We supply coding kits to schools and to education distributors, who build their courses around them. We need a programmable two-wheel coding robot for pupils aged eight and up.

1. Volume is 4,000 a year. The works cost aim is €35 each, with tooling spread over the first year.
2. It drives on two wheels at 0.46 m/s and spins on the spot.
3. It fits a storage tray bay of 130 x 125 x 75 mm and weighs no more than 250 g.
4. It runs for 2.5 hours at an average 1.6 W from a 3.7 V rechargeable supply. It recharges through USB-C within 2.5 hours. Pupils must not be able to remove the battery without a tool.
5. It carries a felt pen of up to 9 mm diameter and 10 g, over the point about which the robot spins.
6. It follows our 20 mm black floor lines, notices junctions, and senses obstacles ahead without touching them.
7. It has a colour screen, a thumb joystick, two keys and voice commands that work offline. A 10 N finger press on the joystick or a key must not tip it over.
8. The control unit lifts off without tools, for use in other models, and fits back one way only.
9. It accepts our existing add-ons: two with 4P4C modular plugs and four with three-way friction-lock plugs at 2.54 mm pitch.
10. A child will lean on it: 50 N downwards at the middle of the control unit's top. A child will also hold a wheel while it drives: 56 mN·m at each wheel.
11. It has a friendly face that we can restyle between orders at little cost.
12. It is used indoors, on dry tables and smooth floors.

# The design

**What the loads come to**

I plan for 190 g, or 1.86 N, with the mass centre about 25 mm ahead of the axle. A front support 54 mm ahead of the axle then carries 1.86 x 25 / 54 = 0.86 N, and each wheel 0.5 N.

The leaning hand is the larger case. Its 50 N acts 40 mm ahead of the axle, so the front support takes 50 x 40 / 54 = 37 N and each wheel 6.5 N. With the robot's own weight that makes 38 N in front and 7 N a wheel.

**The circuit board is the chassis**

A moulded tray with a board screwed into it would need a tool over 100 mm across. That works against the €35 aim. The robot needs a board for its sensors and sockets anyway, so a 1.6 mm FR4 board carries everything. It has a round nose of 50 mm radius, from which the add-on sockets face outward, and a 67 mm tail between the wheels.

**A pen between two motors**

The pen must stand midway between the wheels, so a 9.5 mm hole lies on the axle line. The motors lie end to end on either side of it. Each takes 29.7 mm from gearbox face to the back of its encoder socket. With 15.6 mm left free for the pen, the gearbox faces stand 75 mm apart, and the wheel centres 88 mm.

A single plain hole is cheap, but it guides the pen over only 1.6 mm. A 9 mm pen could lean about 11° in it, which puts its tip some 3 mm off. So a tube stands 20 mm high over the hole. It is moulded on the battery cradle, and needs no tool or screws of its own. Its bore is narrowest at the top, at 9.5 mm. Held there and in the board, 21 mm apart, the same pen leans only 1.3°, with its tip 0.6 mm off.

**Drive**

A 44 mm tyre at 200 rpm gives π x 0.044 x 200 / 60 = 0.46 m/s. A motor that reaches 200 rpm only unloaded would just miss that, as rolling drag takes a little off. So I choose a bought N20 gearmotor with a 51.4:1 spur gearbox and Hall encoder, wound for 230 rpm unloaded at 5 V, or 0.53 m/s. It is rated at 14 mN·m and 56 mN·m stalled. For the same torque the faster winding stalls at 0.30 x 230 / 200 = 0.35 A instead of 0.30 A, which the motor bridge allows.

Reaching 0.4 m/s in 0.25 s needs 0.19 kg x 1.6 m/s² = 0.30 N, or 3.3 mN·m a wheel. At that speed the motor still gives 56 x (1 - 0.4 / 0.53) = 14 mN·m. The tyres slip at about 7 mN·m (0.5 N x 22 mm x 0.65), so grip sets the limit and the motor has room. Even at 0.46 m/s it gives 56 x (1 - 200 / 230) = 7.3 mN·m, so drag can't keep the robot below that speed. The encoders hold it there.

The wheel overhangs the gearbox face by 6.5 mm. Under 7 N the 3 mm shaft sees 7 x 6.5 / 2.65 = 17 MPa. A held wheel loads the ABS hub's D-bore with 3 x 56 / (1.12² x 9) = 15 MPa, once its crush ribs have given and half the flat bears. ABS stands about 40 MPa.

A moulded ABS bracket clamps each gearbox to the board and covers its gears. If it ended short of the wheel, the front stages would lie open in a gap of about 3.5 mm beside the tyre, which is too narrow for a finger but not for hair. So it runs on into the wheel and ends in a thin wall before the gearbox face, slotted for the shaft, while a tongue of the board closes the underside. Both stay within 10.2 mm of the axle line, where the tyre's bore has a radius of 14 mm, and end 0.8 mm short of the hub. Natural-rubber tyres stretch over the hubs without glue.

**One ball, two skids**

Three contacts keep both wheels on an uneven table. Two casters would make four, and a wheel could lose its grip. So one 12 mm steel ball runs under the nose.

The joystick and both keys then lie outside the triangle of wheels and ball. The worst key is 14.6 mm outside, while the weight acts 18.3 mm inside, so 1.86 x 18.3 / 14.6 = 2.3 N tips the robot. A finger easily exceeds that.

The ball's seat therefore has two arms, each with a skid 27 mm off centre and 0.5 mm above the floor. With a skid down, the joystick and both keys lie inside the support. The far wheel lifts by 0.5 x 68 / 17 = 2 mm. Ball seat and cup are acetal, for sliding.

**Energy under the control unit**

The run needs 1.6 W x 2.5 h = 4.0 Wh. One 14500 lithium pack of 3.7 V and 1100 mAh holds 4.07 Wh. An 18650 would give a margin, but it is 18 mm thick, and only 16.3 mm lies free between the chassis and the control unit.

The pack lies crosswise on a foam pad, under an ABS cradle held by three screws from below. A keyed five-way plug prevents reversal.

A switching charger at 0.8 A fills it from USB-C. Early in a charge, with the pack at 3.2 V, a linear one would waste (5 - 3.2) x 0.8 = 1.4 W. It could reach 93 °C, and the board's underside about 71 °C. At 88% efficiency the switching charger wastes 3.2 x 0.8 x (1 / 0.88 - 1) = 0.35 W, at the cost of a coil. A boost converter makes 5 V for the motor bridge, the add-ons and the control unit. A 6 A slide switch at the tail cuts both drives. A surge array guards the USB socket.

**A control unit cut from sheet**

A moulded case would take two more tools. Four laser-cut pieces of smoked acrylic take none, and the screen reads through the top one. The stack is an 85 x 43 mm stadium, 13.7 mm thick. Four M2 x 14 screws pass through everything into brass inserts.

The 2 mm top plate spans 39 mm inside its frame. Under 50 N it sags about 0.18 x 50 x 39² / (3,000 x 2³) = 0.57 mm, and the screen lies 0.95 mm below. A 1.5 mm plate would sag 1.4 mm and press on the glass. Taken as a strip as wide as its span, the 2 mm plate sees 6 x 50 x 39 / 4 / (39 x 2²) = 19 MPa, where acrylic stands about 70 MPa.

The unit stands on two 2 x 7 pin headers. One pin is left out of each and its socket is blind, so the unit fits one way only. The 26 pins of 0.5 mm square carry 1.9 N each over 15.8 mm of free length, against a buckling load of about 22 N.

**Eyes, face and lines**

Four reflective sensors look down from the nose. The inner two are 16.6 mm apart, so both sit on a 20 mm line. The outer two, 49 mm apart, notice junctions.

Two 16 mm ultrasonic cans look ahead from a small plug-in board. A cat mask of die-cut card grips them through 15.6 mm holes. A new face costs a print and a steel-rule die, where a moulded one would cost a tool.

**Loose wires**

Only three leads are loose: six wires from each motor, arching over it to a socket on the tail, and five from the pack. All else runs in board tracks, plug-in pins and the screen's soldered tail.

**Assembly and service**

1. Solder and test the boards.
2. Drop the ball into its cup, close it with the seat, and screw both under the nose.
3. Press nuts and motor into each bracket, and screw it down from below.
4. Plug in the motor leads. Stretch the tyres on the hubs and press the wheels on.
5. Lay pad, pack and cradle, screw the cradle down, and plug in the pack.
6. Stack and screw the control unit, push on its caps, and dock it.
7. Plug in the ultrasonic unit with its mask.

To change the pack, lift off the control unit, unplug the pack and undo three screws.

**Check against the brief**

| Need | Verdict |
|---|---|
| 4,000 a year, €35 | Not costed. The board as chassis, sheet case and card face serve it, but parts, work and the tools for eight moulded pieces have to be added up before release |
| 0.46 m/s, spins on the spot | Met: the motors reach 0.53 m/s unloaded, and at 0.46 m/s still give all the torque that the tyres can pass on. Spinning met |
| 130 x 125 x 75 mm | Met: about 115 x 110 x 65 |
| 250 g | Met by estimate: 190 g |
| 2.5 h at 1.6 W, 3.7 V | Missed as the pack ages: 2.54 h on paper with a new one leaves no margin. A pack of more capacity must replace it, perhaps a flat one; its fit, weight and charging time have to be worked out |
| Charge within 2.5 h | To be tested; estimate 110 minutes for the present pack. A larger one of more than about 1,100 x 150 / 110 = 1,500 mAh would need a charger above 0.8 A |
| Battery needs a tool | Met |
| Pen over the spin point | Met for a 9 mm pen, whose tip stays within about 0.6 mm. Missed for thin ones: a 7 mm pen can lean 6.6°, which puts its tip some 3 mm off. A soft liner in the tube must centre them and still let a 10 g pen sink to the paper; trials must settle its shape and grip |
| Lines and obstacles | To be tested |
| Screen, controls, offline voice | Screen and controls fitted; the microphone and speech chip are not drawn, and voice is to be tested. Both must go on the control unit's board, and their current into the power sum |
| 10 N press | Met: it rocks, but doesn't tip |
| Lifts off, fits one way | Met; the unit has no battery, so another model must feed it 5 V through its sockets |
| Add-on sockets | Met: two and four |
| 50 N on top | Plate and pins pass; board bending and the headers' grip on their pins to be tested |
| 56 mN·m at a held wheel | Hub passes; the gear teeth and the tyre's grip on the hub to be tested. A stalled motor takes 5 x 0.35 = 1.75 W; how long it stands that heat must be measured, and the firmware must cut it off sooner |
| Restyled face | Possible with a new print and die; not costed, so prices for both are still needed |
| Indoor use | Met on smooth surfaces; the skids can catch on a raised joint, so the buyer must be asked whether floors or joined tables have steps above 0.5 mm |

Several weak spots remain:

- The ultrasonic board stands on four header pins, which a hard bump can bend. A brace behind the board must take the blow.
- With a quarter of a linear charger's heat, the charger should stay near 42 °C and the board's underside near 37 °C in a room at 25 °C. Both temperatures need measuring.
- A real motor may stall nearer 38 mN·m. At 0.46 m/s it would then give 5 mN·m, or 0.45 N from both wheels, which is still far above the rolling drag of a 1.86 N robot.
- The motor supply has no clamp, so the firmware must brake the motors if it wakes while the robot is being pushed.
- The speech chip's pin order and signal level must be checked against its data sheet before boards are ordered.

The model that follows doesn't yet have the liner for thin pens, the larger pack, the microphone and speech chip, or the brace for the ultrasonic board. All hold up its release: without the liner and the voice parts it falls short of the brief, without the larger pack it will do so as the pack ages, and without the brace a bump can cost it its sight.

design.py (build123d, millimetres) builds the pieces and their assembly, and ends with product, the parts list, where each made piece names the folder of its shop programs. Its other words: bodies: what moves as one, the first standing still; joins: how the copies of a body hold; joints: a tree, each at 0 in the pose drawn; holds_by: the pair that keeps a setting, or hand, or load; flexible: thin and springy; couples: gears, screws, belts and cables; rolls: how it runs on the floor; cables: drawn only; order: each copy with the way it comes from, and how far; show: about six seconds of the product at work; along: threaded on before the wire is fixed; yearly: how many are made in a year; spec: the ratings, loads, sizes and flows of such a product; turn: leaves its place by turning; drives: what moves each axis; tools: tool points with their payload; unit: two parts of one bought reducer or screw. Part 1 of 2:

FILE: design.py
"""A two-wheel coding robot whose chassis is its circuit board.

z is up, the robot drives toward -y and +x is its own left. The origin lies on the floor under the middle of the axle.
"""
import math

from build123d import *


BASE = (Align.CENTER, Align.CENTER, Align.MIN)
TOP = (Align.CENTER, Align.CENTER, Align.MAX)
SIDES = (1, -1)  # left, right
DRAFT = 1
PITCH = 2.54  # 0.1 inch connectors
PIN = 0.64  # their square pins
CONTACT, CONTACT_GRIP = 1.2, 0.04
TAIL = 1.3  # soldered legs stand this far out of a board
M2_HOLE, TAPPING_HOLE = 2.2, 2.4
CRUSH_RIB, CRUSH, SEAT_PLAY, RIB_START = 0.4, 0.2, 0.1, 0.4  # hubs, brackets and joystick cap grip by tight ribs in a seat with play
PEG_D, PEG_L, PEG_HOLE = 1.5, 1.4, 1.6  # pegs locate the brackets and the cradle in the board
BOSS_D, BOSS_PILOT = 4.8, 1.75  # for 2.2 tapping screws

# Wheels
TYRE_D, TYRE_W, TYRE_CROWN, TYRE_EDGE = 44, 17, 1.4, 1
TYRE_BORE, TYRE_LIP = 28, 4
TYRE_WALL, TYRE_SEAT = 3.3, 1.5
TYRE_STRETCH = 0.9  # the beads' seats are 3 % under the rim
GROOVES, GROOVE_W, GROOVE_DEEP, GROOVE_SWING, TREAD_RIB = 18, 2.3, 1.2, 1.4, 0.6
TRACK = 88
AXLE_Z = TYRE_D / 2
HUB_D, HUB_W, HUB_WALL = 31, TYRE_W - 2 * TYRE_LIP, 1.5
HUB_BOSS, HUB_RIBS, HUB_RIB, HUB_TEETH, HUB_TOOTH = 6, 6, 1.1, 12, 2.4
HUB_SLOT = (1.6, 7, 0.5)
HUB_RIB_END = HUB_W - HUB_SLOT[2] - 0.2  # the bore's crush ribs run up to where its two mould pins meet
WHEEL_TURN, TREAD_TURN = 53, 6

# N20 gearmotor: z along the shaft from the gearbox face, x across its 12 mm
MOTOR_W, MOTOR_H, GEARBOX_L, CAN_L, CAP_L = 12, 10, 9, 13.8, 1.2
SHAFT_D, SHAFT_FLAT, SHAFT_L, SHAFT_ROUND = 3, 2.5, 13, 2  # the long shaft, whose end stands out of the hub
MOTOR_X = TRACK / 2 - HUB_W / 2 - SHAFT_ROUND
PLATE_T, MID_PLATE = 0.8, -6.2
MODULE = 0.15
STAGES = [(15, 32), (14, 33), (13, 35), (10, 38)]  # pinion and wheel, 51.4 to 1
GEAR_PIN, GEAR_PIN_ANGLE, ROTOR_SHAFT, RUN = 0.8, 32, 1, 0.06
CAN_WALL, ARMATURE_D = 0.5, 7.4
MOTOR_END = -GEARBOX_L - CAN_L - CAP_L
ENCODER_T, ENCODER_Z, ENCODER_TOP = 1, MOTOR_END - 2.2, 10.5
DISC_D, DISC_T, DISC_Z = 8, 2, ENCODER_Z - 3.3  # encoder magnet
BRACKET_L, BRACKET_WALL, BRACKET_X = 11.5, 1.5, 26.3
GUARD_WALL = 0.8
GUARD_X = MOTOR_X + 0.4 + GUARD_WALL  # the brackets' gear guards and the board's tongues end here, inside the wheels
EAR_W, EAR_H, EAR_Y, EAR_X, EAR_REACH = 8, 5, 10.2, -1.3, 13.8
NUT_AF, NUT_POCKET = 4, 1.8  # M2 nylon-insert nuts, each held in its pocket by three crush ribs
KEY_W, KEY_DEEP, SHORT_KEY, LEAD_IN = 1.7, 0.5, 1.2, 1.5
CHANNEL_W, CHANNEL_H = MOTOR_W + 0.4, MOTOR_H + SEAT_PLAY
ROOF_RIB_Y, SIDE_RIB_X, SIDE_CRUSH = 5.1, -4.5, 0.1
EAR_PEG = (1, 12.3)

# Chassis board
BOARD_T = 1.6
DECK = AXLE_Z - MOTOR_H / 2
BELLY = DECK - BOARD_T
NOSE_R, NOSE_Y = 50, -37.5
TAIL_W, TAIL_Y, ARCH_Y, CORNER_R = 67, 19.5, -23, 1.5
PEN_D, PEN_TUBE_H, PEN_TUBE_WALL = 9.5, 20, 1.5
JACK_ANGLE, JACK_R, JACK_W, JACK_L, JACK_H = 35, 49.7, 10, 13, 14.4
MODULAR_PLUG = (7.8, 6.8)
LABEL_T = 0.1
PORT_ANGLES, PORT_R, PORT_REACH, PORT_H, PORT_PIN_Z = (8.5, 20), 42, 13.3, 5.8, 2.9
USB_X, USB_Y = -46.3, -32.3
USB_MOUTH = (8.34, 2.56)  # USB Type-C receptacle
USB_L, USB_SHELL = 7.3, 0.3
SENSOR_XS, SENSOR_Y = (24.5, 8.3, -8.3, -24.5), -69.3
IR_Y = -83
SWITCH_Y, SWITCH_THROW, KNOB = 11, 2.2, 3.9  # power switch under the tail
LEAD_X, LEAD_Y, LEAD_PITCH, WIRE_D = 14, 14.5, 1.5, 1.1
ZH = (10.5, 3.5, 4.5)  # JST ZH six-way header
PLUG_TOP = 6.5

# Built-in cell: a sleeved 14500 pack on a foam pad, under a cradle that is screwed down
CELL_D, CELL_L, CELL_Y = 14.5, 53, -27.5
PAD, PAD_SQUEEZE = (40, 6, 1), 0.3
CELL_AXIS = PAD[2] - PAD_SQUEEZE + CELL_D / 2
CRADLE_WALL, CRADLE_H, CRADLE_SIDE_H, CRADLE_WINDOW = 1.5, 14.5, 6.5, 42
CRADLE_ROOM, CRADLE_SLOT, CRADLE_BOSS_H, CRADLE_RIB = CELL_L + 0.8, 9, 5.5, 1.1
CRADLE_BOSSES = [(8, 15.5), (-8, 15.5), (0, -10.5)]
CRADLE_PEGS = [(s * (CRADLE_ROOM + CRADLE_WALL) / 2, 0) for s in SIDES]
PH, PH_PLUG, PH_PITCH, PH_WAYS = (14, 5, 6.6), (11.8, 3.6, 8.6), 2, 5  # JST PH five-way header, and its plug as mated
CELL_SOCKET_AT, CELL_WIRE_D, CELL_WIRE_R, CELL_WIRE_ANGLE = (-15, -40.2, 0), 1.3, 4.3, 35

BALL_D, BALL_PLAY, CASTER_Y, CASTER_SCREW = 12, 0.2, -54, 9
SEAT_T, SEAT_SPIGOT, CUP_WALL, CUP_LIP_Z, CUP_MOUTH = 2, 2.2, 1.5, 2.8, 10.8
CUP_BOSS_H = 7
CUP_DEEP = BELLY - SEAT_T - CUP_LIP_Z
SKID_AT, SKID_ROOT, SKID_TIP, SKID_CLEAR = (27, 6), 7, 5, 0.5  # under the keys; they touch the floor only while one is pressed
SKIDS = [(s * SKID_AT[0], SKID_AT[1]) for s in SIDES]

# Controller
CASE_L, CASE_W, CASE_Y, CASE_TOP = 85, 43, -40, 47
COVER_T, UPPER_T, MAIN_T, LOWER_T = 2, 2.5, 1.2, 6
FRAME_W, UPPER_FRAME_W = 3, 2
MAIN_TOP = CASE_TOP - COVER_T - UPPER_T
MAIN_Z = MAIN_TOP - MAIN_T
LOWER_Z = MAIN_Z - LOWER_T
CASE_Z = LOWER_Z - COVER_T
END_X = (CASE_L - CASE_W) / 2
SCREW_R = 18.7
CASE_SCREWS = [(side * END_X + SCREW_R * math.cos(math.radians(a)), SCREW_R * math.sin(math.radians(a))) for side, a in ((1, 32), (1, -76), (-1, 96), (-1, 226))]
INSERT_D, INSERT_L, INSERT_FLANGE, INSERT_HOLE, INSERT_ROOM = 3.1, 4, (4.2, 0.5), 3, 3.3
FRAME_BOSS, FRAME_BLEND = 5.5, 1.5
STICK_AT, STICK_BODY, STICK_WINDOW, STICK_STEM, STICK_TILT = (-27, 1), 10, 11.5, 3.2, 5
BUTTONS_AT, BUTTON_BODY, BUTTON_WINDOW, PLUNGER_D, BUTTON_TRAVEL = [(28, 7.5), (25.7, -5.5)], 6, 7.2, 3.4, 0.25
SWITCH_H, STICK_PIVOT = 3.5, 2.8
CAP_H = 3.3
CAP_SOCKET, CAP_STRETCH = 2.1, 0.2  # the elastic button caps stretch over their plungers
STICK_CAP_D, STICK_CAP_Z, BUTTON_CAP_D, BUTTON_CAP_Z = 8.5, 50.3, 7, 48.5
MIC_AT, MIC_HOLE = (21.5, 18), 1.5
RESET_X, RESET_GAP, RESET_NOTCH_R, RESET_NOTCH = 17.5, 8, 2, 0.5
SCREEN, SCREEN_AT, SCREEN_TAIL = (26.2, 27.6, 1.4), (0, -1.6), (9.6, 2.6)
SPEAKER, SPEAKER_AT = (11, 15, 3.5), (22, -4)
VENTS, VENT = 3, (2, 11)
DOCK_X, DOCK_PITCH, DOCK_PIN, DOCK_WAYS, DOCK_SOCKET_H, DOCK_GRIP = 35.5, 2, 0.5, 7, 4.5, 3.5  # 2 mm board stacker
DOCK_SEAT = MAIN_Z - DOCK_SOCKET_H - DECK
DOCK_PLAY = 0.4  # round the docking headers, in the bottom plate and the lower frame

# Ultrasonic unit
SONAR_L, SONAR_H, SONAR_T, SONAR_FACE = 45, 21, 1.6, -78.5
SONAR_SOCKET = (4 * PITCH + 0.4, 2.4, 8.5)
SONAR_Z = DECK + SONAR_SOCKET[2] + SONAR_H / 2
SONAR_SOCKET_Y = SONAR_FACE + SONAR_T + PITCH / 2
EYE_D, EYE_L, EYE_X, EYE_V, EYE_RIM, EYE_WALL = 16, 12, 13, -0.7, 1.5, 0.5
CRYSTAL, CRYSTAL_V = (10.4, 3.8, 3.6), 7.3  # HC-49S
SONAR_PIN_V = -6.5
MASK_T, MASK_OFF = 0.5, 1.2
MASK_PRESS = 0.4  # the eye holes flare a little, and grip the cans
MASK_BROW, MASK_EAR, MASK_TEMPLE, MASK_CHEEK, MASK_JAW, MASK_CHIN = (6.5, 19), (24, 29.5), (23.3, 11), (26, 3), (20.5, -8.5), (0, -15.5)
MASK_EAR_R, MASK_SIDE_R = 38, 32
MOUTH, MOUTH_V = (8.6, 3.2), -7

# Legs of the soldered parts: their places about the part's origin, and the hole for each
PORT_LEGS = [(0, k * PITCH) for k in (-1, 0, 1)], 1.1
JACK_LEGS = [(-8.5 - PITCH * (k % 2), (k - 1.5) * PITCH / 2) for k in range(4)], 0.8
JACK_PEGS = [(-4, -3), (-4, 3)], 2
DOCK_LEGS = [((k % 2 - 0.5) * DOCK_PITCH, (k // 2 - (DOCK_WAYS - 1) / 2) * DOCK_PITCH) for k in range(2 * DOCK_WAYS)], 0.85
DOCK_FITTED = DOCK_LEGS[0][:-1]  # pin 14 is left out and its socket is blind, so the controller docks one way round only
SONAR_LEGS = [((k - 1.5) * PITCH, 0) for k in range(4)], 1.1
LEAD_LEGS = [((k - 2.5) * LEAD_PITCH, 0) for k in range(6)], 0.7
SENSOR_LEGS = [(u * PITCH / 2, v * 2.8) for v in (1, -1) for u in (-1, 1)], 1
SENSOR_CLIPS = [(u * 1.9, 0) for u in SIDES], 2.5  # TCRT5000
IR_LEGS = [(k * PITCH, 0) for k in (-1, 0, 1)], 0.9
SWITCH_LEGS = [(k * 4.7, 0) for k in (-1, 0, 1)], 1.5
USB_LEGS = [(u * 4.32, v, length) for u in SIDES for v, length in ((3.13, 1.7), (-1.05, 1.2))], 0.6
USB_PEGS = [(u * 2.89, 2.6) for u in SIDES], 0.65
EYE_LEGS = [(0, 5), (0, -5)], 1.2
CRYSTAL_LEGS = [(-2.44, 0), (2.44, 0)], 0.8


def polar(r, angle):
    return r * math.cos(math.radians(angle)), r * math.sin(math.radians(angle))


def rib_centre(across):
    """How far from its axis the crush ribs for a shaft or stem of this size stand."""
    return (across - CRUSH + CRUSH_RIB) / 2


def on_nose(r, angle, side):
    """x, y and heading of a part that faces out of the round nose, so many degrees ahead of abeam."""
    heading = -angle if side > 0 else 180 + angle
    x, y = polar(r, heading)
    return x, NOSE_Y + y, heading


def spots(points, x, y, heading=0):
    """Where a part's legs fall on its board."""
    c, s = polar(1, heading)
    return [(x + c * u - s * v, y + s * u + c * v) for u, v in points]


JACKS = [on_nose(JACK_R, JACK_ANGLE, s) for s in SIDES]
PORTS = [on_nose(PORT_R, a, s) for s in SIDES for a in PORT_ANGLES]
DOCKS = [(s * DOCK_X, CASE_Y, 0) for s in SIDES]
LEADS = [(s * LEAD_X, LEAD_Y, 180) for s in SIDES]  # both face the same way, so that each lead runs pin 1 to pin 1
SENSORS = [(x, SENSOR_Y, 0) for x in SENSOR_XS]
USB_AT, IR_AT, SWITCH_AT, CELL_AT, SONAR_AT = (USB_X, USB_Y, -90), (0, IR_Y, 0), (0, SWITCH_Y, 0), (0, CELL_Y, 0), (0, SONAR_SOCKET_Y, 0)
EYES = [(s * EYE_X, EYE_V, 0) for s in SIDES]
BRACKET_SCREWS = [(s * (BRACKET_X + EAR_X), v * EAR_Y) for s in SIDES for v in SIDES]
CASTER_SCREWS = [(s * CASTER_SCREW, CASTER_Y) for s in SIDES]
CRADLE_SCREWS = spots(CRADLE_BOSSES, *CELL_AT)
PEG_HOLES = [(s * (BRACKET_X + EAR_PEG[0]), v * EAR_PEG[1]) for s in SIDES for v in SIDES] + spots(CRADLE_PEGS, *CELL_AT)
GEAR_PINS = [polar(MODULE * sum(STAGES[0]) / 2, GEAR_PIN_ANGLE), (0, 0), polar(MODULE * sum(STAGES[2]) / 2, GEAR_PIN_ANGLE + 180)]


# ---------------------------------------------------------------- boards

def chassis_outline():
    with BuildSketch() as outline:
        with Locations((0, NOSE_Y)):
            Circle(NOSE_R)
        with Locations((0, ARCH_Y)):
            Rectangle(3 * NOSE_R, NOSE_R, align=(Align.CENTER, Align.MIN), mode=Mode.SUBTRACT)
            Rectangle(TAIL_W, TAIL_Y - ARCH_Y, align=(Align.CENTER, Align.MIN))
        Rectangle(2 * GUARD_X, CHANNEL_W + 2 * BRACKET_WALL)  # tongues that close the gearboxes from below
        fillet(outline.vertices().filter_by_position(Axis.Y, ARCH_Y - 1, TAIL_Y + 1), CORNER_R)
        Circle(PEN_D / 2, mode=Mode.SUBTRACT)
    return outline.sketch


def make_chassis_board():
    soldered = [(PORT_LEGS, PORTS), (JACK_LEGS, JACKS), (JACK_PEGS, JACKS), (DOCK_LEGS, DOCKS), (LEAD_LEGS, LEADS), (SENSOR_LEGS, SENSORS),
                (SENSOR_CLIPS, SENSORS), (SONAR_LEGS, [SONAR_AT]), (IR_LEGS, [IR_AT]), (SWITCH_LEGS, [SWITCH_AT]), (USB_PEGS, [USB_AT])]
    with BuildPart() as board:
        with BuildSketch():
            add(chassis_outline())
            with Locations(*BRACKET_SCREWS):
                Circle(M2_HOLE / 2, mode=Mode.SUBTRACT)
            with Locations(*CASTER_SCREWS, *CRADLE_SCREWS):
                Circle(TAPPING_HOLE / 2, mode=Mode.SUBTRACT)
            with Locations(*PEG_HOLES):
                Circle(PEG_HOLE / 2, mode=Mode.SUBTRACT)
            for (legs, hole), places in soldered:
                with Locations(*[p for place in places for p in spots(legs, *place)]):
                    Circle(hole / 2, mode=Mode.SUBTRACT)
            for u, v, length in USB_LEGS[0]:
                with Locations(*spots([(u, v)], *USB_AT)):
                    SlotOverall(length, USB_LEGS[1], mode=Mode.SUBTRACT)
        extrude(amount=BOARD_T)
    return board.part


def case_outline():
    with BuildSketch() as outline:
        SlotOverall(CASE_L, CASE_W)
    return outline.sketch


def controller_outline():
    with BuildSketch() as outline:
        add(case_outline())
        with Locations((RESET_X, RESET_NOTCH - RESET_NOTCH_R - CASE_W / 2)):  # finger notch under the reset key
            Circle(RESET_NOTCH_R, mode=Mode.SUBTRACT)
    return outline.sketch


def make_controller_board():
    with BuildPart() as board:
        extrude(controller_outline(), MAIN_T)
        with Locations(*CASE_SCREWS):
            Hole(M2_HOLE / 2)
    return board.part


def sonar_outline():
    with BuildSketch() as outline:
        RectangleRounded(SONAR_L, SONAR_H, 1)
    return outline.sketch


def make_sonar_board():
    with BuildPart() as board:
        extrude(sonar_outline(), SONAR_T)
        for (legs, hole), places in ((EYE_LEGS, EYES), (CRYSTAL_LEGS, [(0, CRYSTAL_V)]), (SONAR_LEGS, [(0, SONAR_PIN_V)])):
            with Locations(*[p for place in places for p in spots(legs, *place)]):
                Hole(hole / 2)
    return board.part


# ---------------------------------------------------------------- controller case

def make_top_plate():
    with BuildPart() as plate:
        with BuildSketch():
            add(case_outline())
            with Locations(STICK_AT):
                RectangleRounded(STICK_WINDOW, STICK_WINDOW, 0.4, mode=Mode.SUBTRACT)
            with Locations(*BUTTONS_AT):
                RectangleRounded(BUTTON_WINDOW, BUTTON_WINDOW, 0.4, mode=Mode.SUBTRACT)
            with Locations(MIC_AT):
                Circle(MIC_HOLE / 2, mode=Mode.SUBTRACT)
        extrude(amount=COVER_T)
        with Locations(*CASE_SCREWS):
            Hole(M2_HOLE / 2)
    return plate.part


def frame_outline(width):
    """A ring round the case's edge, widened at each screw."""
    with BuildSketch() as ring:
        add(case_outline())
        SlotOverall(CASE_L - 2 * width, CASE_W - 2 * width, mode=Mode.SUBTRACT)
        with Locations(*CASE_SCREWS):
            Circle(FRAME_BOSS / 2)
        fillet([v for v in ring.vertices() if any(abs(math.dist((v.X, v.Y), screw) - FRAME_BOSS / 2) < 0.01 for screw in CASE_SCREWS)], FRAME_BLEND)
    return ring.sketch


def make_upper_frame():
    with BuildPart() as frame:
        with BuildSketch():
            add(frame_outline(UPPER_FRAME_W))
            with Locations((RESET_X, -CASE_W / 2)):  # gap for the reset key
                Rectangle(RESET_GAP, 3 * FRAME_W, mode=Mode.SUBTRACT)
        extrude(amount=UPPER_T)
        with Locations(*CASE_SCREWS):
            Hole(M2_HOLE / 2)
    return frame.part


def dock_windows():
    """Room for the docking headers and their sockets"""
    with BuildSketch() as windows:
        with Locations(*[(s * DOCK_X, 0) for s in SIDES]):
            RectangleRounded(2 * DOCK_PITCH + 2 * DOCK_PLAY, DOCK_WAYS * DOCK_PITCH + 2 * DOCK_PLAY, 0.6)
    return windows.sketch


def make_lower_frame():
    with BuildPart() as frame:
        with BuildSketch():
            add(frame_outline(FRAME_W))
            add(dock_windows(), mode=Mode.SUBTRACT)
        extrude(amount=LOWER_T)
        with Locations(*CASE_SCREWS):
            Hole(INSERT_ROOM / 2)
    return frame.part


def make_bottom_plate():
    with BuildPart() as plate:
        with BuildSketch():
            add(case_outline())
            add(dock_windows(), mode=Mode.SUBTRACT)
            with Locations(SPEAKER_AT), GridLocations(2 * VENT[0], 0, VENTS, 1):  # sound slots
                SlotOverall(VENT[1], VENT[0], rotation=90, mode=Mode.SUBTRACT)
        extrude(amount=COVER_T)
        with Locations(*CASE_SCREWS):
            Hole(INSERT_HOLE / 2)
    return plate.part


def make_stick_cap():
    with BuildPart() as cap:
        with BuildSketch():
            Circle(STICK_CAP_D / 2)
        extrude(amount=CAP_H, taper=DRAFT)
        fillet(cap.edges().sort_by(Axis.Z)[-1], 0.6)
        Box(STICK_STEM + SEAT_PLAY, STICK_STEM + SEAT_PLAY, CAP_SOCKET, align=BASE, mode=Mode.SUBTRACT)
        chamfer(cap.faces().sort_by(Axis.Z)[0].inner_wires()[0].edges(), 0.3)
        with Locations((0, 0, CAP_SOCKET)), PolarLocations(rib_centre(STICK_STEM), 4):  # crush ribs
            Cylinder(CRUSH_RIB / 2, CAP_SOCKET - RIB_START, align=TOP)
    return cap.part


def make_button_cap():
    with BuildPart() as cap:
        with BuildSketch():
            Circle(BUTTON_CAP_D / 2)
        extrude(amount=CAP_H, taper=DRAFT)
        fillet(cap.edges().sort_by(Axis.Z)[-1], 0.5)
        Cylinder((PLUNGER_D - CAP_STRETCH) / 2, CAP_SOCKET, align=BASE, mode=Mode.SUBTRACT)
        chamfer(cap.faces().sort_by(Axis.Z)[0].inner_wires()[0].edges(), 0.3)
    return cap.part


# ---------------------------------------------------------------- mask and labels

def make_cat_mask():
    with BuildPart() as mask:
        with BuildSketch():
            with BuildLine():
                Line((0, MASK_BROW[1]), MASK_BROW)
                RadiusArc(MASK_BROW, MASK_EAR, MASK_EAR_R)
                RadiusArc(MASK_EAR, MASK_TEMPLE, MASK_SIDE_R)
                ThreePointArc(MASK_TEMPLE, MASK_CHEEK, MASK_JAW)
                TangentArc(MASK_CHIN, MASK_JAW, tangent=(1, 0))
                mirror(about=Plane.YZ)
            make_face()
            fillet(vertices().group_by(Axis.Y)[-1], 0.5)
            with Locations(*[eye[:2] for eye in EYES]):
                Circle((EYE_D - MASK_PRESS) / 2, mode=Mode.SUBTRACT)
            with Locations((0, CRYSTAL_V)):
                SlotOverall(CRYSTAL[0] + 1.2, CRYSTAL[1] + 1, mode=Mode.SUBTRACT)
            with Locations((0, MOUTH_V)):
                RectangleRounded(*MOUTH, 1, mode=Mode.SUBTRACT)
        extrude(amount=MASK_T)
    return mask.part


def make_jack_label():
    with BuildPart() as label:
        with BuildSketch():
            RectangleRounded(JACK_L - 0.4, JACK_W - 0.4, 0.5)
        extrude(amount=LABEL_T)
    return label.part


# ---------------------------------------------------------------- wheels

def tyre_hollow():
    """What the mould's core forms: the bore of both beads, their seats for the hub, and the air room under the tread."""
    half, lip, bore = TYRE_W / 2, HUB_W / 2, TYRE_BORE / 2
    seat, roof = (HUB_D - TYRE_STRETCH) / 2, TYRE_D / 2 - TYRE_WALL
    shoulder = (roof - 0.7, half - TYRE_WALL)
    with BuildPart() as hollow:
        with BuildSketch(Plane.XZ):
            with BuildLine():
                Polyline((roof, 0), (0, 0), (0, half), (bore + 0.5, half), (bore, half - 0.5), (bore, lip), (seat, lip), (seat, lip - TYRE_SEAT))
                Polyline((seat, lip - TYRE_SEAT), (seat + 1.2, lip - TYRE_SEAT), (seat + 2, shoulder[1]), shoulder)
                TangentArc((roof, 0), shoulder, tangent=(0, 1))
            make_face()
            mirror(about=Plane.XZ)
        revolve(axis=Axis.Z)
    return hollow.part


def tyre_tread():
    """The tyre as a solid drum: a crowned tread with S-shaped grooves and a thin rib down its middle."""
    r, half = TYRE_D / 2, TYRE_W / 2
    with BuildPart() as carcass:
        with BuildSketch(Plane.XZ):
            with BuildLine():
                edge = r - GROOVE_DEEP - TYRE_CROWN - 0.5
                crown = ThreePointArc((edge, -half - 1), (r - GROOVE_DEEP, 0), (edge, half + 1))
                Polyline(crown @ 1, (0, half + 1), (0, -half - 1), crown @ 0)
            make_face()
            Rectangle(r - 0.3, TREAD_RIB, align=(Align.MIN, Align.CENTER))
        revolve(axis=Axis.Z)
    with BuildPart() as groove:
        with BuildSketch(Plane.YZ.offset(r - 5)):
            with BuildLine():
                for s in SIDES:
                    wall = s * GROOVE_W / 2
                    for t in SIDES:
                        ThreePointArc((wall, 0), (wall - t * GROOVE_SWING, t * (half + 0.5) * 0.6), (wall - t * GROOVE_SWING * 0.55, t * (half + 0.5)))
                    end = -s * GROOVE_SWING * 0.55
                    Line((end - GROOVE_W / 2, s * (half + 0.5)), (end + GROOVE_W / 2, s * (half + 0.5)))
            make_face()
        extrude(amount=6)
        add(carcass.part, mode=Mode.SUBTRACT)
    with BuildPart() as drum:
        with BuildSketch(Plane.XZ) as section:
            with BuildLine():
                crown = ThreePointArc((r - TYRE_CROWN, -half), (r, 0), (r - TYRE_CROWN, half))
                Polyline(crown @ 1, (0, half), (0, -half), crown @ 0)
            make_face()
            fillet(section.vertices().group_by(Axis.X)[-1], TYRE_EDGE)
        revolve(axis=Axis.Z)
        with PolarLocations(0, GROOVES, start_angle=180 / GROOVES):
            add(groove.part, mode=Mode.SUBTRACT)
    return drum.part


def make_tyre():
    with BuildPart() as tyre:
        add(tyre_tread())
        add(tyre_hollow(), mode=Mode.SUBTRACT)
    return tyre.part


def d_section(d, across):
    """The 3 mm D-shaft of an N20 gearmotor, with its flat toward +y."""
    with BuildSketch() as section:
        Circle(d / 2)
        with Locations((0, across - d / 2)):
            Rectangle(d, d, align=(Align.CENTER, Align.MIN), mode=Mode.SUBTRACT)
    return section.sketch


def make_hub():
    """z = 0 is the open side, toward the gearbox."""
    r, deep = HUB_D / 2, HUB_W - HUB_WALL
    lean = math.tan(math.radians(DRAFT))
    with BuildPart() as hub:
        Cone(r, r - HUB_W * lean, HUB_W, align=BASE)
        chamfer(hub.edges().sort_by(Axis.Z)[-1], 0.5)
        Cone(r - HUB_WALL, r - HUB_WALL - deep * lean, deep, align=BASE, mode=Mode.SUBTRACT)
        Cone(HUB_BOSS / 2 - deep * lean, HUB_BOSS / 2, deep, align=BASE)
        fillet(hub.edges().filter_by_position(Axis.Z, deep - 0.01, deep + 0.01), 0.4)
        with PolarLocations(r - HUB_WALL + 0.1, HUB_TEETH, start_angle=180 / HUB_TEETH):  # teeth inside the rim
            Cone(HUB_TOOTH / 2 - deep * lean, HUB_TOOTH / 2, deep, align=BASE)
        with BuildSketch(Plane.XY.offset(deep)):  # ribs
            with PolarLocations((HUB_BOSS / 2 + r - HUB_WALL) / 2, HUB_RIBS):
                Rectangle(r - HUB_WALL - HUB_BOSS / 2 + 0.8, HUB_RIB)
        extrude(amount=-2.5)
        extrude(d_section(SHAFT_D + SEAT_PLAY, SHAFT_FLAT + SEAT_PLAY), HUB_W, mode=Mode.SUBTRACT)
        chamfer(hub.faces().filter_by(Plane.XY).group_by(Axis.Z)[0].sort_by(SortBy.AREA)[0].inner_wires()[0].edges(), 0.2)
        with BuildSketch(Plane.XY.offset(RIB_START)):  # crush ribs: three on the shaft's round, two on its flat
            with PolarLocations(rib_centre(SHAFT_D), 3, start_angle=180, angular_range=180, endpoint=True):
                Circle(CRUSH_RIB / 2)
            with Locations(*[(s * SHAFT_D / 4, rib_centre(2 * SHAFT_FLAT - SHAFT_D)) for s in SIDES]):
                Circle(CRUSH_RIB / 2)
        extrude(amount=HUB_RIB_END - RIB_START)
        with BuildSketch(Plane.XY.offset(HUB_W)):  # index groove on the face
            with Locations((0, -HUB_SLOT[1] / 2)):
                SlotOverall(HUB_SLOT[1], HUB_SLOT[0], rotation=90)
        extrude(amount=-HUB_SLOT[2], mode=Mode.SUBTRACT)
    return hub.part


def peg():
    with BuildPart() as pin:
        Cylinder(PEG_D / 2, PEG_L, align=TOP)
        chamfer(pin.edges().sort_by(Axis.Z)[0], 0.3)
    return pin.part


def bracket_channel():
    with BuildPart() as channel:
        with BuildSketch(Plane.YZ) as section:
            Trapezoid(CHANNEL_W, CHANNEL_H, 90 - DRAFT * 0.6, align=(Align.CENTER, Align.MIN))
            fillet(section.vertices().group_by(Axis.Y)[-1], 0.4)
            Trapezoid(CHANNEL_W + 0.6, LEAD_IN / 2, 60, align=(Align.CENTER, Align.MIN))
        extrude(amount=2 * BRACKET_L, both=True)
        with BuildSketch():  # it stops at the guard's front wall
            Rectangle(2 * (GUARD_X - GUARD_WALL - BRACKET_X), 2 * MOTOR_W)
        extrude(amount=2 * MOTOR_H, taper=DRAFT, mode=Mode.INTERSECT)
        with BuildSketch(Plane.YZ):  # slot in that wall, up which the shaft and its bush slide
            Trapezoid(5, MOTOR_H / 2 + 2.3, 90 - 2 * DRAFT, align=(Align.CENTER, Align.MIN))
        extrude(amount=2 * BRACKET_L)
    return channel.part


def make_motor_bracket():
    """z = 0 is the underside of its feet, which seat on the board; +x points to the wheel. Only the crush ribs bear on the motor."""
    rear_plate = MOTOR_X - GEARBOX_L - BRACKET_X
    key_x = rear_plate + (GEARBOX_L + MID_PLATE + PLATE_T) / 2
    nuts = [(EAR_X, s * EAR_Y) for s in SIDES]
    with BuildPart() as bracket:
        with BuildSketch():
            with Locations((-BRACKET_L / 2, 0)):  # it runs on over the front gears as their guard
                Rectangle(BRACKET_L / 2 + GUARD_X - BRACKET_X, CHANNEL_W + 2 * BRACKET_WALL, align=(Align.MIN, Align.CENTER))
        extrude(amount=CHANNEL_H + BRACKET_WALL, taper=DRAFT)
        fillet(bracket.edges().filter_by(Axis.X).group_by(Axis.Z)[-1], 0.8)
        with BuildSketch():
            with Locations((EAR_X, 0)):
                RectangleRounded(EAR_W, 2 * EAR_REACH, 2.5)
        extrude(amount=EAR_H, taper=DRAFT)
        fillet(bracket.edges().filter_by(Axis.X).filter_by_position(Axis.Z, EAR_H - 0.01, EAR_H + 0.01).filter_by_position(Axis.Y, -EAR_Y, EAR_Y), 0.2)
        add(bracket_channel(), mode=Mode.SUBTRACT)
        for s, length in ((1, SHORT_KEY), (-1, CHANNEL_H - LEAD_IN)):  # tapered keys between the gearbox plates; the short one ends above the first gear
            with BuildSketch(Plane.XY.offset(CHANNEL_H)):
                with Locations((key_x, s * (MOTOR_W / 2 - KEY_DEEP + 0.6))):
                    Rectangle(KEY_W, 1.2)
            extrude(amount=length, dir=(0, 0, -1), taper=2 * DRAFT)
        with BuildSketch(Plane.YZ.offset(rear_plate)):  # crush ribs beside the walls hold the gearbox down by its plates
            with Locations(*[(s * ROOF_RIB_Y, MOTOR_H / 2 + rib_centre(MOTOR_H)) for s in SIDES]):
                Circle(CRUSH_RIB / 2)
        extrude(amount=BRACKET_L / 2 - rear_plate - 0.2)
        with Locations(*[(x, s * rib_centre(MOTOR_W + CRUSH - SIDE_CRUSH), LEAD_IN) for x in (SIDE_RIB_X, rear_plate + PLATE_T / 2) for s in SIDES]):  # and these square it
            Cylinder(CRUSH_RIB / 2, CHANNEL_H - LEAD_IN, align=BASE)
        with BuildSketch(Plane.XY.offset(EAR_H)):
            with Locations(*nuts):
                RegularPolygon((NUT_AF + SEAT_PLAY) / 2, 6, major_radius=False)
        extrude(amount=-NUT_POCKET, mode=Mode.SUBTRACT)
        chamfer([e for face in bracket.faces().filter_by(Plane.XY).filter_by_position(Axis.Z, EAR_H - 0.01, EAR_H + 0.01) for e in face.inner_wires()[0].edges()], 0.3)
        with Locations(*[(x, y, EAR_H - NUT_POCKET) for x, y in nuts]), PolarLocations(rib_centre(NUT_AF), 3, start_angle=30):
            Cylinder(CRUSH_RIB / 2, NUT_POCKET - RIB_START, align=BASE)
        with Locations(*nuts):
            Hole(M2_HOLE / 2)
        with Locations(*[(EAR_PEG[0], s * EAR_PEG[1]) for s in SIDES]):
            add(peg())
    return bracket.part


# ---------------------------------------------------------------- cell cradle

def cradle_arch(wall=0):
    """The cell's room, or with wall the cradle's outside: an arch between two drafted ends."""
    r = CELL_D / 2 + wall
    foot = r + CELL_AXIS * math.tan(math.radians(DRAFT))
    with BuildPart() as arch:
        with BuildSketch(Plane.YZ):
            with BuildLine():
                crown = ThreePointArc((r, CELL_AXIS), (0, CELL_AXIS + r), (-r, CELL_AXIS))
                Polyline(crown @ 1, (-foot, 0), (foot, 0), crown @ 0)
            make_face()
        extrude(amount=CELL_L, both=True)
        with BuildSketch():
            Rectangle(CRADLE_ROOM + 2 * wall, 2 * CELL_D)
        extrude(amount=CRADLE_H if wall else 2 * CELL_D, taper=DRAFT, mode=Mode.INTERSECT)
    return arch.part


def cradle_window():
    with BuildPart() as window:
        with BuildSketch(Plane.XZ) as section:
            with Locations((0, CRADLE_SIDE_H)):
                Trapezoid(CRADLE_WINDOW + 1, CELL_D, 90 - 2 * DRAFT, align=(Align.CENTER, Align.MAX), rotation=180)
            fillet(section.vertices().group_by(Axis.Y)[0], 1.5)
        extrude(amount=CELL_D, both=True)
    return window.part


def make_cell_cradle():
    """z = 0 lies on the board. Its low sides leave the cell's sleeve in view, and lips at both ends close over it."""
    with BuildPart() as cradle:
        add(cradle_arch(CRADLE_WALL))
        with BuildSketch():
            with Locations(*CRADLE_BOSSES):
                Circle(BOSS_D / 2)
        extrude(amount=CRADLE_BOSS_H, taper=DRAFT)
        with BuildSketch():  # ribs out to the rear bosses
            with Locations(*CRADLE_BOSSES[:2]):
                Rectangle(CRADLE_RIB, CRADLE_BOSSES[0][1], align=(Align.CENTER, Align.MAX))
        extrude(amount=CRADLE_BOSS_H - 0.5, taper=DRAFT)
        with BuildSketch():  # ribs from these bosses to the pen tube
            for x, y in CRADLE_BOSSES[:2]:
                end = (math.copysign(3.5, x), -CELL_Y - 5)
                SlotCenterPoint(((x + end[0]) / 2, (y + end[1]) / 2), end, CRADLE_RIB)
        extrude(amount=CRADLE_BOSS_H - 0.5, taper=DRAFT)
        flare = PEN_TUBE_H * math.tan(math.radians(DRAFT))
        with Locations((0, -CELL_Y)):  # pen tube over the hole in the board, narrowest at its top
            Cone(PEN_D / 2 + PEN_TUBE_WALL + flare, PEN_D / 2 + PEN_TUBE_WALL, PEN_TUBE_H, align=BASE)
            Cone(PEN_D / 2 + flare, PEN_D / 2, PEN_TUBE_H, align=BASE, mode=Mode.SUBTRACT)
        chamfer(cradle.edges().group_by(Axis.Z)[-1], 0.4)
        add(cradle_arch(), mode=Mode.SUBTRACT)
        add(cradle_window(), mode=Mode.SUBTRACT)
        with BuildSketch(Plane.XY.offset(CRADLE_H)):  # the lips end in a land
            RectangleRounded(CRADLE_ROOM - 0.3, CRADLE_SLOT, 1)
        extrude(amount=CRADLE_H - CELL_AXIS, dir=(0, 0, -1), taper=DRAFT, mode=Mode.SUBTRACT)
        with Locations(*CRADLE_BOSSES):
            Hole(BOSS_PILOT / 2)
        with Locations(*CRADLE_PEGS):
            add(peg())
    return cradle.part


def make_cell_pad():
    with BuildPart() as pad:
        with BuildSketch():
            RectangleRounded(PAD[0], PAD[1], 1)
        extrude(amount=PAD[2])
    return pad.part


# ---------------------------------------------------------------- caster

def caster_outline():
    with BuildSketch() as outline:
        Circle(BALL_D / 2 + BALL_PLAY + CUP_WALL)
        SlotCenterToCenter(2 * CASTER_SCREW, BOSS_D)
        for s, end in zip(SIDES, SKIDS):  # arms out to the skids
            SlotCenterPoint(((s * CASTER_SCREW + end[0]) / 2, end[1] / 2), end, BOSS_D - 0.4)
    return outline.sketch


def skid(wall=0):
    """A tapered leg with a round tip; with wall, its hollow."""
    root, tip = SKID_ROOT / 2 - wall, SKID_TIP / 2 - wall
    centre = SKID_CLEAR + SKID_TIP / 2 - BELLY
    with BuildPart() as leg:
        with BuildSketch(Plane.XZ):
            with BuildLine():
                Polyline((0, centre - tip), (0, 0), (root, 0), (tip, centre))
                RadiusArc((tip, centre), (0, centre - tip), tip)
            make_face()
        revolve(axis=Axis.Z)
    return leg.part


def make_caster_cup():
    """z = 0 is its top, against the seat."""
    deep, bore = CUP_DEEP, BALL_D / 2 + BALL_PLAY
    waist, lean = BELLY - SEAT_T - BALL_D / 2 + 1, 0.15
    with BuildPart() as cup:
        with BuildSketch(Plane.XZ):
            Polygon((0, 0), (0, -deep), (CUP_MOUTH / 2 + 1, -deep), (bore + CUP_WALL - lean, -waist - 0.4), (bore + CUP_WALL, 0), align=None)
        revolve(axis=Axis.Z)
        with BuildSketch():
            SlotCenterToCenter(2 * CASTER_SCREW, BOSS_D)
        extrude(amount=CUP_BOSS_H, dir=(0, 0, -1), taper=DRAFT)
        with BuildSketch(Plane.XZ):
            Polygon((0, 0), (0, -deep), (CUP_MOUTH / 2, -deep), (bore, -waist), (bore + lean / 1.5, -0.3), (bore + 0.4, 0), align=None)
        revolve(axis=Axis.Z, mode=Mode.SUBTRACT)
        with Locations(*[(s * CASTER_SCREW, 0) for s in SIDES]):
            Hole(BOSS_PILOT / 2)
    return cup.part


def make_caster_seat():
    """z = 0 is its top, against the board. The ball bears in the dimple of its spigot, and a hollow skid stands at the end of each arm."""
    with BuildPart() as seat:
        extrude(caster_outline(), -SEAT_T)
        with Locations((0, 0, -SEAT_T)):
            Cylinder(BALL_D / 2 + BALL_PLAY / 2, SEAT_SPIGOT, align=TOP)
        chamfer(seat.edges().sort_by(Axis.Z)[0], 0.4)
        Cone(BALL_D / 2 - 2, BALL_D / 2 - 1.5, SEAT_T - 0.3, align=TOP, mode=Mode.SUBTRACT)
        with Locations((0, 0, BALL_D / 2 - BELLY - BALL_PLAY + 0.02)):
            Sphere(BALL_D / 2 + BALL_PLAY, mode=Mode.SUBTRACT)
        with Locations(*[(s * CASTER_SCREW, 0) for s in SIDES]):
            Hole(TAPPING_HOLE / 2)
        with Locations(*SKIDS):
            add(skid())
            add(skid(CUP_WALL), mode=Mode.SUBTRACT)
    return seat.part


# ---------------------------------------------------------------- bought: the gearmotor

def gear(teeth, z, phase):
    """Spur teeth at height z, one of them pointing at the angle phase."""
    r, step = MODULE * teeth / 2, 360 / teeth
    flank = [(r - 1.2 * MODULE, -0.29), (r + 0.9 * MODULE, -0.08), (r + 0.9 * MODULE, 0.08), (r - 1.2 * MODULE, 0.29)]
    with BuildSketch(Plane.XY.offset(z)) as section:
        Polygon(*[polar(radius, phase + (k + part) * step) for k in range(teeth) for radius, part in flank], align=None)
    return section.sketch


def mesh_angles(stage):
    """The phases at which the pinion and the wheel of a stage engage."""
    toward = GEAR_PIN_ANGLE + (0, 180, 180, 0)[stage]
    return toward, toward + 180 + 180 / STAGES[stage][1]


def cluster(stage, z, wheel_w, pinion_w, pin):
    """The wheel of one stage with the pinion of the next."""
    with BuildPart() as part:
        extrude(gear(STAGES[stage][1], z, mesh_angles(stage)[1]), wheel_w)
        extrude(gear(STAGES[stage + 1][0], z + wheel_w, mesh_angles(stage + 1)[0]), pinion_w)
        Hole((pin + RUN) / 2)
    return part.part


def make_first_gear():
    return cluster(0, -8.1, 0.9, 3, GEAR_PIN)


def make_second_gear():
    return cluster(1, -5.3, 1.2, 1.5, ROTOR_SHAFT)


def make_third_gear():
    return cluster(2, -3.9, 1.2, 1.8, GEAR_PIN)


def make_output_shaft():
    with BuildPart() as shaft:
        extrude(gear(STAGES[3][1], -2.5, mesh_angles(3)[1] - WHEEL_TURN), 1.6)
        with Locations((0, 0, MID_PLATE)):
            Cylinder(ROTOR_SHAFT / 2, 4, align=BASE)
        with Locations((0, 0, SHAFT_ROUND)):
            Cylinder(SHAFT_D / 2, SHAFT_ROUND + 1, align=TOP)
        extrude(d_section(SHAFT_D, SHAFT_FLAT), SHAFT_L)
        chamfer(shaft.faces().sort_by(Axis.Z)[-1].edges(), 0.3)
    return shaft.part


def make_gear_frame():
    with BuildPart() as frame:
        with BuildSketch(*[Plane.XY.offset(z) for z in (-PLATE_T, MID_PLATE, -GEARBOX_L)]):
            RectangleRounded(MOTOR_W, MOTOR_H, 0.6)
        extrude(amount=PLATE_T)
        with Locations((*GEAR_PINS[0], MID_PLATE)):
            Cylinder(1.35, PLATE_T, align=BASE, mode=Mode.SUBTRACT)
        with Locations((-4, 3), (4, -3)):  # pillars
            Cylinder(1.25, GEARBOX_L, align=TOP)
        with Locations(GEAR_PINS[0], GEAR_PINS[2]):
            Cylinder(GEAR_PIN / 2, GEARBOX_L, align=TOP)
        Cylinder(3.9 / 2, 0.6, align=BASE)  # output bush
        Cylinder((SHAFT_D + RUN) / 2, 2 * PLATE_T, mode=Mode.SUBTRACT)
        Hole((ROTOR_SHAFT + RUN) / 2)
        with Locations((0, 0, -GEARBOX_L)):
            Cylinder(2, PLATE_T, align=BASE, mode=Mode.SUBTRACT)
        with Locations((4.5, 0), (-4.5, 0)):  # M1.6 face holes
            Cylinder(0.8, PLATE_T, align=TOP, mode=Mode.SUBTRACT)
    return frame.part


def can_section(z, inset=0):
    with BuildSketch(Plane.XY.offset(z)) as section:
        Circle(MOTOR_W / 2 - inset)
        Rectangle(MOTOR_W, MOTOR_H - 2 * inset, mode=Mode.INTERSECT)
    return section.sketch


def make_motor_can():
    with BuildPart() as can:
        extrude(can_section(-GEARBOX_L), -CAN_L)
        extrude(can_section(-GEARBOX_L - CAN_WALL, CAN_WALL), -CAN_L, mode=Mode.SUBTRACT)
        with Locations((0, 0, -GEARBOX_L)):  # front bush
            Cylinder(2, 1.4)
        Hole((ROTOR_SHAFT + RUN) / 2, 2 * GEARBOX_L)
    return can.part


def make_motor_magnet():
    with BuildPart() as magnet:
        with BuildSketch(Plane.XY.offset(-GEARBOX_L - 1.5)):
            Circle(MOTOR_W / 2 - CAN_WALL)
            Circle(ARMATURE_D / 2 + 0.3, mode=Mode.SUBTRACT)
            Rectangle(MOTOR_W, ARMATURE_D - 0.4, align=(Align.MIN, Align.CENTER), mode=Mode.INTERSECT)
        extrude(amount=-9)
    return magnet.part


def make_brush_cap():
    with BuildPart() as cap:
        extrude(can_section(MOTOR_END), CAP_L)
        with Locations((0, 0, MOTOR_END)):
            Cylinder(2.5, MOTOR_END - ENCODER_Z - ENCODER_T, align=TOP)
        with Locations(*[(s * 3.5, 0, MOTOR_END) for s in SIDES]):  # terminals
            Box(0.3, 1.5, MOTOR_END - ENCODER_Z - ENCODER_T, align=TOP)
        with Locations(*[(0, s * 1.2, MOTOR_END + CAP_L) for s in SIDES]):  # brushes
            Box(4, 0.3, 1.6, align=BASE)
        Hole((ROTOR_SHAFT + RUN) / 2, -2 * MOTOR_END)
    return cap.part


def make_motor_rotor():
    with BuildPart() as rotor:
        with BuildSketch(Plane.XY.offset(-GEARBOX_L - 2)):  # three-slot armature
            Circle(ARMATURE_D / 2)
            with PolarLocations(ARMATURE_D / 2, 3):
                Rectangle(4, 1, mode=Mode.SUBTRACT)
        extrude(amount=-8)
        with Locations((0, 0, -GEARBOX_L - 0.8)):  # windings
            Cylinder(2.8, 10.4, align=TOP)
        with Locations((0, 0, MOTOR_END + CAP_L + 0.1)):  # commutator
            Cylinder(1, 3, align=BASE)
        with Locations((0, 0, DISC_Z)):
            Cylinder(ROTOR_SHAFT / 2, -8 - DISC_Z, align=BASE)
        extrude(gear(STAGES[0][0], -8.2, mesh_angles(0)[0]), 1.6)
    return rotor.part


def make_encoder_disc():
    with BuildPart() as disc:
        with Locations((0, 0, DISC_Z)):
            Cylinder(DISC_D / 2, DISC_T, align=BASE)
            Cylinder(ROTOR_SHAFT / 2, DISC_T, align=BASE, mode=Mode.SUBTRACT)
    return disc.part


def make_encoder_board():
    with BuildPart() as board:
        with BuildSketch(Plane.XY.offset(ENCODER_Z)):
            with Locations((0, 0.3 - MOTOR_H / 2)):
                RectangleRounded(MOTOR_W, ENCODER_TOP + MOTOR_H / 2 - 0.3, 1, align=(Align.CENTER, Align.MIN))
            Circle(1, mode=Mode.SUBTRACT)
        extrude(amount=ENCODER_T)
        with Locations((0, 0, ENCODER_Z)), PolarLocations(3.2, 2, start_angle=-135, angular_range=180):  # Hall switches
            Box(1.5, 2.9, 1, align=TOP)
    return board.part


def zh_header(legs):
    with BuildPart() as header:
        Box(*ZH, align=BASE)
        with Locations((0, 0, 1.2)):
            Box(ZH[0] - 1, ZH[1] - 1, ZH[2], align=BASE, mode=Mode.SUBTRACT)
        with Locations((0, ZH[1] / 2, 2)):  # keyway
            Box(4, 1.2, ZH[2], align=BASE, mode=Mode.SUBTRACT)
        if legs:
            with Locations(*LEAD_LEGS[0]):
                Cylinder(0.25, BOARD_T + TAIL, align=TOP)
    return header.part


def make_encoder_socket():
    return zh_header(False)


def make_motor_socket():
    return zh_header(True)


def make_lead_plug():
    with BuildPart() as plug:
        with Locations((0, 0, 1.2)):
            Box(ZH[0] - 0.96, ZH[1] - 0.96, PLUG_TOP - 1.2, align=BASE)
        with Locations((0, 0, ZH[2])):
            Box(ZH[0], ZH[1] - 0.6, 1, align=BASE)
        with Locations((0, ZH[1] / 2 - 0.3, 2.2)):  # key
            Box(3.6, 0.6, 2.4, align=BASE)
    return plug.part

# ---------------------------------------------------------------- bought: sockets and sensors of the chassis

def make_jack():
    """4P4C modular jack; its mouth faces +x, latch uppermost."""
    with BuildPart() as jack:
        Box(JACK_L, JACK_W, JACK_H, align=(Align.MAX, Align.CENTER, Align.MIN))
        with BuildSketch(Plane.YZ):
            with Locations((0, 2.6)):
                for width, high in (MODULAR_PLUG, (5.8, 8.6), (3.9, 10.9)):
                    Rectangle(width, high, align=(Align.CENTER, Align.MIN))
        extrude(amount=1.6 - JACK_L, mode=Mode.SUBTRACT)
        with Locations(*JACK_PEGS[0]):
            Cylinder(JACK_PEGS[1] / 2 - 0.05, BOARD_T + TAIL, align=TOP)
        with Locations(*JACK_LEGS[0]):
            Cylinder(0.25, BOARD_T + TAIL, align=TOP)
    return jack.part


def make_jack_contacts():
    with BuildPart() as contacts:
        with BuildSketch(*[Plane.XZ.offset((k - 1.5) * 1.02 - 0.22) for k in range(4)]):
            Polygon((-2, 2.6), (-2, 3.1), (-9, 6), (-9.2, 5.6), (-2.8, 2.95), (-2.8, 2.6), align=None)
        extrude(amount=0.44)
        with Locations((-2.4, 0, 2.6)):
            Box(0.8, 3.6, 0.1, align=BASE)
    return contacts.part


def make_port():
    """KK 254 three-way right-angle header with friction lock; its origin is the middle leg, and it faces +x."""
    with BuildPart() as port:
        with Locations((2.4, 0)):
            Box(3.2, 3 * PITCH, PORT_H, align=(Align.MIN, Align.CENTER, Align.MIN))
        with BuildSketch(Plane.XY.offset(PORT_H)):
            with Locations((2.4, 0)):
                RectangleRounded(PORT_REACH - 2.4, 2 * PITCH, 1, align=(Align.MIN, Align.CENTER))
        extrude(amount=-0.9)
        with Locations((PORT_REACH - 2.2, 0, PORT_H - 0.9)):  # lock ramp
            Cylinder(0.6, 2 * PITCH - 0.2, rotation=(90, 0, 0))
        with Locations(*[(4, v, PORT_PIN_Z) for u, v in PORT_LEGS[0]]):
            Box(3.2, PIN, PIN, mode=Mode.SUBTRACT)
    return port.part


def make_port_pin():
    with BuildPart() as pin:
        with Locations((0, 0, PORT_PIN_Z + PIN / 2)):
            Box(PIN, PIN, PORT_PIN_Z + PIN / 2 + BOARD_T + TAIL, align=TOP)
            Box(PORT_REACH - 1.3, PIN, PIN, align=(Align.MIN, Align.CENTER, Align.MAX))
    return pin.part


def make_usb_socket():
    """Its mouth faces -y."""
    middle = Plane.XZ.offset(USB_L / 2).shift_origin((0, -USB_L / 2, USB_MOUTH[1] / 2 + USB_SHELL))
    with BuildPart() as socket:
        with BuildSketch(middle):
            RectangleRounded(USB_MOUTH[0] + 2 * USB_SHELL, USB_MOUTH[1] + 2 * USB_SHELL, 1.4)
        extrude(amount=-USB_L)
        with BuildSketch(middle):
            RectangleRounded(*USB_MOUTH, 1.1)
            Rectangle(6.7, 0.7, mode=Mode.SUBTRACT)  # tongue
        extrude(amount=-6.2, mode=Mode.SUBTRACT)
        for u, v, length in USB_LEGS[0]:
            with Locations((u, v, 1.5)):
                Box(USB_SHELL, length - 0.4, 2.6, align=TOP)
        with Locations(*USB_PEGS[0]):
            Cylinder(0.25, 0.8, align=TOP)
    return socket.part


def make_dock_pins():
    """The pins of a polarised 2 x 7 board stacker at 2 mm pitch."""
    with BuildPart() as pins:
        with Locations(*[(u, v, -BOARD_T - TAIL) for u, v in DOCK_FITTED]):
            Box(DOCK_PIN, DOCK_PIN, BOARD_T + TAIL + DOCK_SEAT + DOCK_GRIP, align=BASE)
    return pins.part


def make_dock_base():
    """One of the stacker's two insulators: the lower stands on the chassis, and the controller seats on the upper."""
    with BuildPart() as base:
        Box(2 * DOCK_PITCH, DOCK_WAYS * DOCK_PITCH, DOCK_PITCH, align=BASE)
        with Locations(*DOCK_LEGS[0]):
            Box(DOCK_PIN - CONTACT_GRIP, DOCK_PIN - CONTACT_GRIP, DOCK_PITCH, align=BASE, mode=Mode.SUBTRACT)
    return base.part


def make_dock_socket():
    with BuildPart() as socket:
        Box(2 * DOCK_PITCH, DOCK_WAYS * DOCK_PITCH, DOCK_SOCKET_H, align=BASE)
        with Locations(*DOCK_FITTED):
            Box(DOCK_PIN + 0.3, DOCK_PIN + 0.3, DOCK_SOCKET_H, align=BASE, mode=Mode.SUBTRACT)
            with Locations((0, 0, 0.4)):
                Box(CONTACT - CONTACT_GRIP, CONTACT - CONTACT_GRIP, DOCK_SOCKET_H, align=BASE, mode=Mode.SUBTRACT)
    return socket.part


def make_dock_contacts():
    with BuildPart() as contacts:
        with Locations(*[(u, v, 0.4) for u, v in DOCK_FITTED]):
            Box(CONTACT, CONTACT, DOCK_SOCKET_H - 0.4, align=BASE)
            Box(DOCK_PIN - CONTACT_GRIP, DOCK_PIN - CONTACT_GRIP, DOCK_GRIP, align=BASE, mode=Mode.SUBTRACT)
    return contacts.part


def make_sonar_socket():
    with BuildPart() as socket:
        Box(*SONAR_SOCKET, align=BASE)
        with Locations(*SONAR_LEGS[0]):
            Box(PIN + 0.3, PIN + 0.3, SONAR_SOCKET[2], align=BASE, mode=Mode.SUBTRACT)
            Box(CONTACT, CONTACT, SONAR_SOCKET[2] - 1, align=BASE, mode=Mode.SUBTRACT)
    return socket.part


def make_sonar_contact():
    with BuildPart() as contact:
        Box(CONTACT, CONTACT, SONAR_SOCKET[2] - 1, align=BASE)
        Box(PIN, PIN, BOARD_T + TAIL, align=TOP)
        with Locations((0, 0, 1.5)):
            Box(PIN - CONTACT_GRIP, PIN - CONTACT_GRIP, SONAR_SOCKET[2], align=BASE, mode=Mode.SUBTRACT)
    return contact.part


def make_line_sensor():
    """TCRT5000: emitter and phototransistor side by side, looking along +z."""
    with BuildPart() as sensor:
        Box(5.8, 10.2, 5.6, align=BASE)
        Box(5.8, 0.9, 7, align=BASE)
        with Locations((0, 2.3, 5.4), (0, -2.3, 5.4)):
            Sphere(1.45)
        with BuildSketch(Plane.XZ):  # two clips, which stand in holes of the board
            for s in SIDES:
                Polygon((s * 1.8, 0), (s * 1.8, -2.9), (s * 2.3, -2.9), (s * 2.9, -2), (s * 2.6, -1.8), (s * 2.6, 0), align=None)
        extrude(amount=0.6, both=True)
    return sensor.part


def make_sensor_leg():
    with BuildPart() as leg:
        Cylinder(0.36, BOARD_T + TAIL, align=TOP)
    return leg.part


def make_ir_receiver():
    with BuildPart() as receiver:
        with Locations((0, 0, 2.5)):
            Box(6.2, 2.6, 6.5, align=BASE)
        with Locations((0, -1.3, 6.3)):
            Sphere(1.9, arc_size1=0, rotation=(90, 0, 0), align=None)
        with Locations(*[(u, v, 2.5) for u, v in IR_LEGS[0]]):
            Box(0.5, 0.5, 2.5 + BOARD_T + TAIL, align=TOP)
        with Locations(*IR_LEGS[0]):  # stand-off shoulders
            Box(1.1, 0.5, 2.5, align=BASE)
    return receiver.part


def make_power_switch():
    """Right-angle slide switch; its origin is the middle leg, and the knob points to +y."""
    with BuildPart() as switch:
        with Locations((0, 1.5)):
            Box(12.8, 6.6, 6.5, align=(Align.CENTER, Align.MIN, Align.MIN))
        with Locations((0, 6.2, 3.25)):
            Box(7 + SWITCH_THROW, 2.1, 4.6, mode=Mode.SUBTRACT)
            Box(KNOB + SWITCH_THROW + 0.4, 4, KNOB + 0.2, align=(Align.CENTER, Align.MIN, Align.CENTER), mode=Mode.SUBTRACT)
        with Locations(*[(u, v, 3.5) for u, v in SWITCH_LEGS[0]]):
            Box(1.2, 0.5, 3.5 + BOARD_T + TAIL, align=TOP)
            Box(1.2, 1.6, 0.5, align=(Align.CENTER, Align.MIN, Align.MAX))
    return switch.part


def make_power_knob():
    with BuildPart() as knob:
        with Locations((0, 6.2, 3.25)):
            Box(7, 2, 4.5)
            Box(KNOB, 7.5, KNOB, align=(Align.CENTER, Align.MIN, Align.CENTER))
    return knob.part


def make_cell():
    """The protection board lies inside the sleeve at one end, so no pole is bare."""
    with BuildPart() as cell:
        Cylinder(CELL_D / 2, CELL_L)
        fillet(cell.edges().filter_by(GeomType.CIRCLE), 1)
    return cell.part


def make_cell_socket():
    with BuildPart() as header:
        Box(*PH, align=BASE)
        with Locations((0, 0, 2)):
            Box(PH_PLUG[0] - CONTACT_GRIP, PH_PLUG[1] - CONTACT_GRIP, PH[2], align=BASE, mode=Mode.SUBTRACT)
        with Locations((0, -PH[1] / 2, 3)):  # keyway
            Box(7, 1.6, PH[2], align=BASE, mode=Mode.SUBTRACT)
    return header.part


def make_cell_plug():
    with BuildPart() as plug:
        with Locations((0, 0, 2)):
            Box(PH_PLUG[0], PH_PLUG[1], PH_PLUG[2] - 2, align=BASE)
        with Locations((0, -PH_PLUG[1] / 2, 3.2)):  # key
            Box(6.6, 1.2, PH_PLUG[2] - 3.2, align=BASE)
    return plug.part


# ---------------------------------------------------------------- bought: parts of the controller

def make_joystick():
    with BuildPart() as switch:
        Box(STICK_BODY, STICK_BODY, SWITCH_H, align=BASE)
        chamfer(switch.edges().filter_by(Axis.Z), 0.5)
        with Locations((0, 0, SWITCH_H)):
            Cone(3.5, 2.7, 1.1, align=BASE)
        with Locations((0, 0, STICK_PIVOT)):
            Sphere(2.55, mode=Mode.SUBTRACT)
            Cone(1.9, 2.4, 2, align=BASE, mode=Mode.SUBTRACT)
    return switch.part


def make_joystick_stem():
    with BuildPart() as stem:
        with Locations((0, 0, STICK_PIVOT)):
            Sphere(2.5)
            Cylinder(1.9, STICK_CAP_Z - MAIN_TOP - STICK_PIVOT - 0.4, align=BASE)
        with Locations((0, 0, STICK_CAP_Z - MAIN_TOP + CAP_SOCKET)):
            Box(STICK_STEM, STICK_STEM, CAP_SOCKET + 0.6, align=TOP)
    return stem.part


def make_button():
    with BuildPart() as switch:
        Box(BUTTON_BODY, BUTTON_BODY, SWITCH_H, align=BASE)
        with Locations((0, 0, SWITCH_H)), GridLocations(4.4, 4.4, 2, 2):  # heat stakes
            Cylinder(0.5, 0.4, align=BASE)
        with Locations((0, 0, SWITCH_H - 0.4)):
            Cylinder(2.3, 1.2 + BUTTON_TRAVEL, align=TOP, mode=Mode.SUBTRACT)
            Cylinder(PLUNGER_D / 2 + 0.05, 1, align=BASE, mode=Mode.SUBTRACT)
    return switch.part
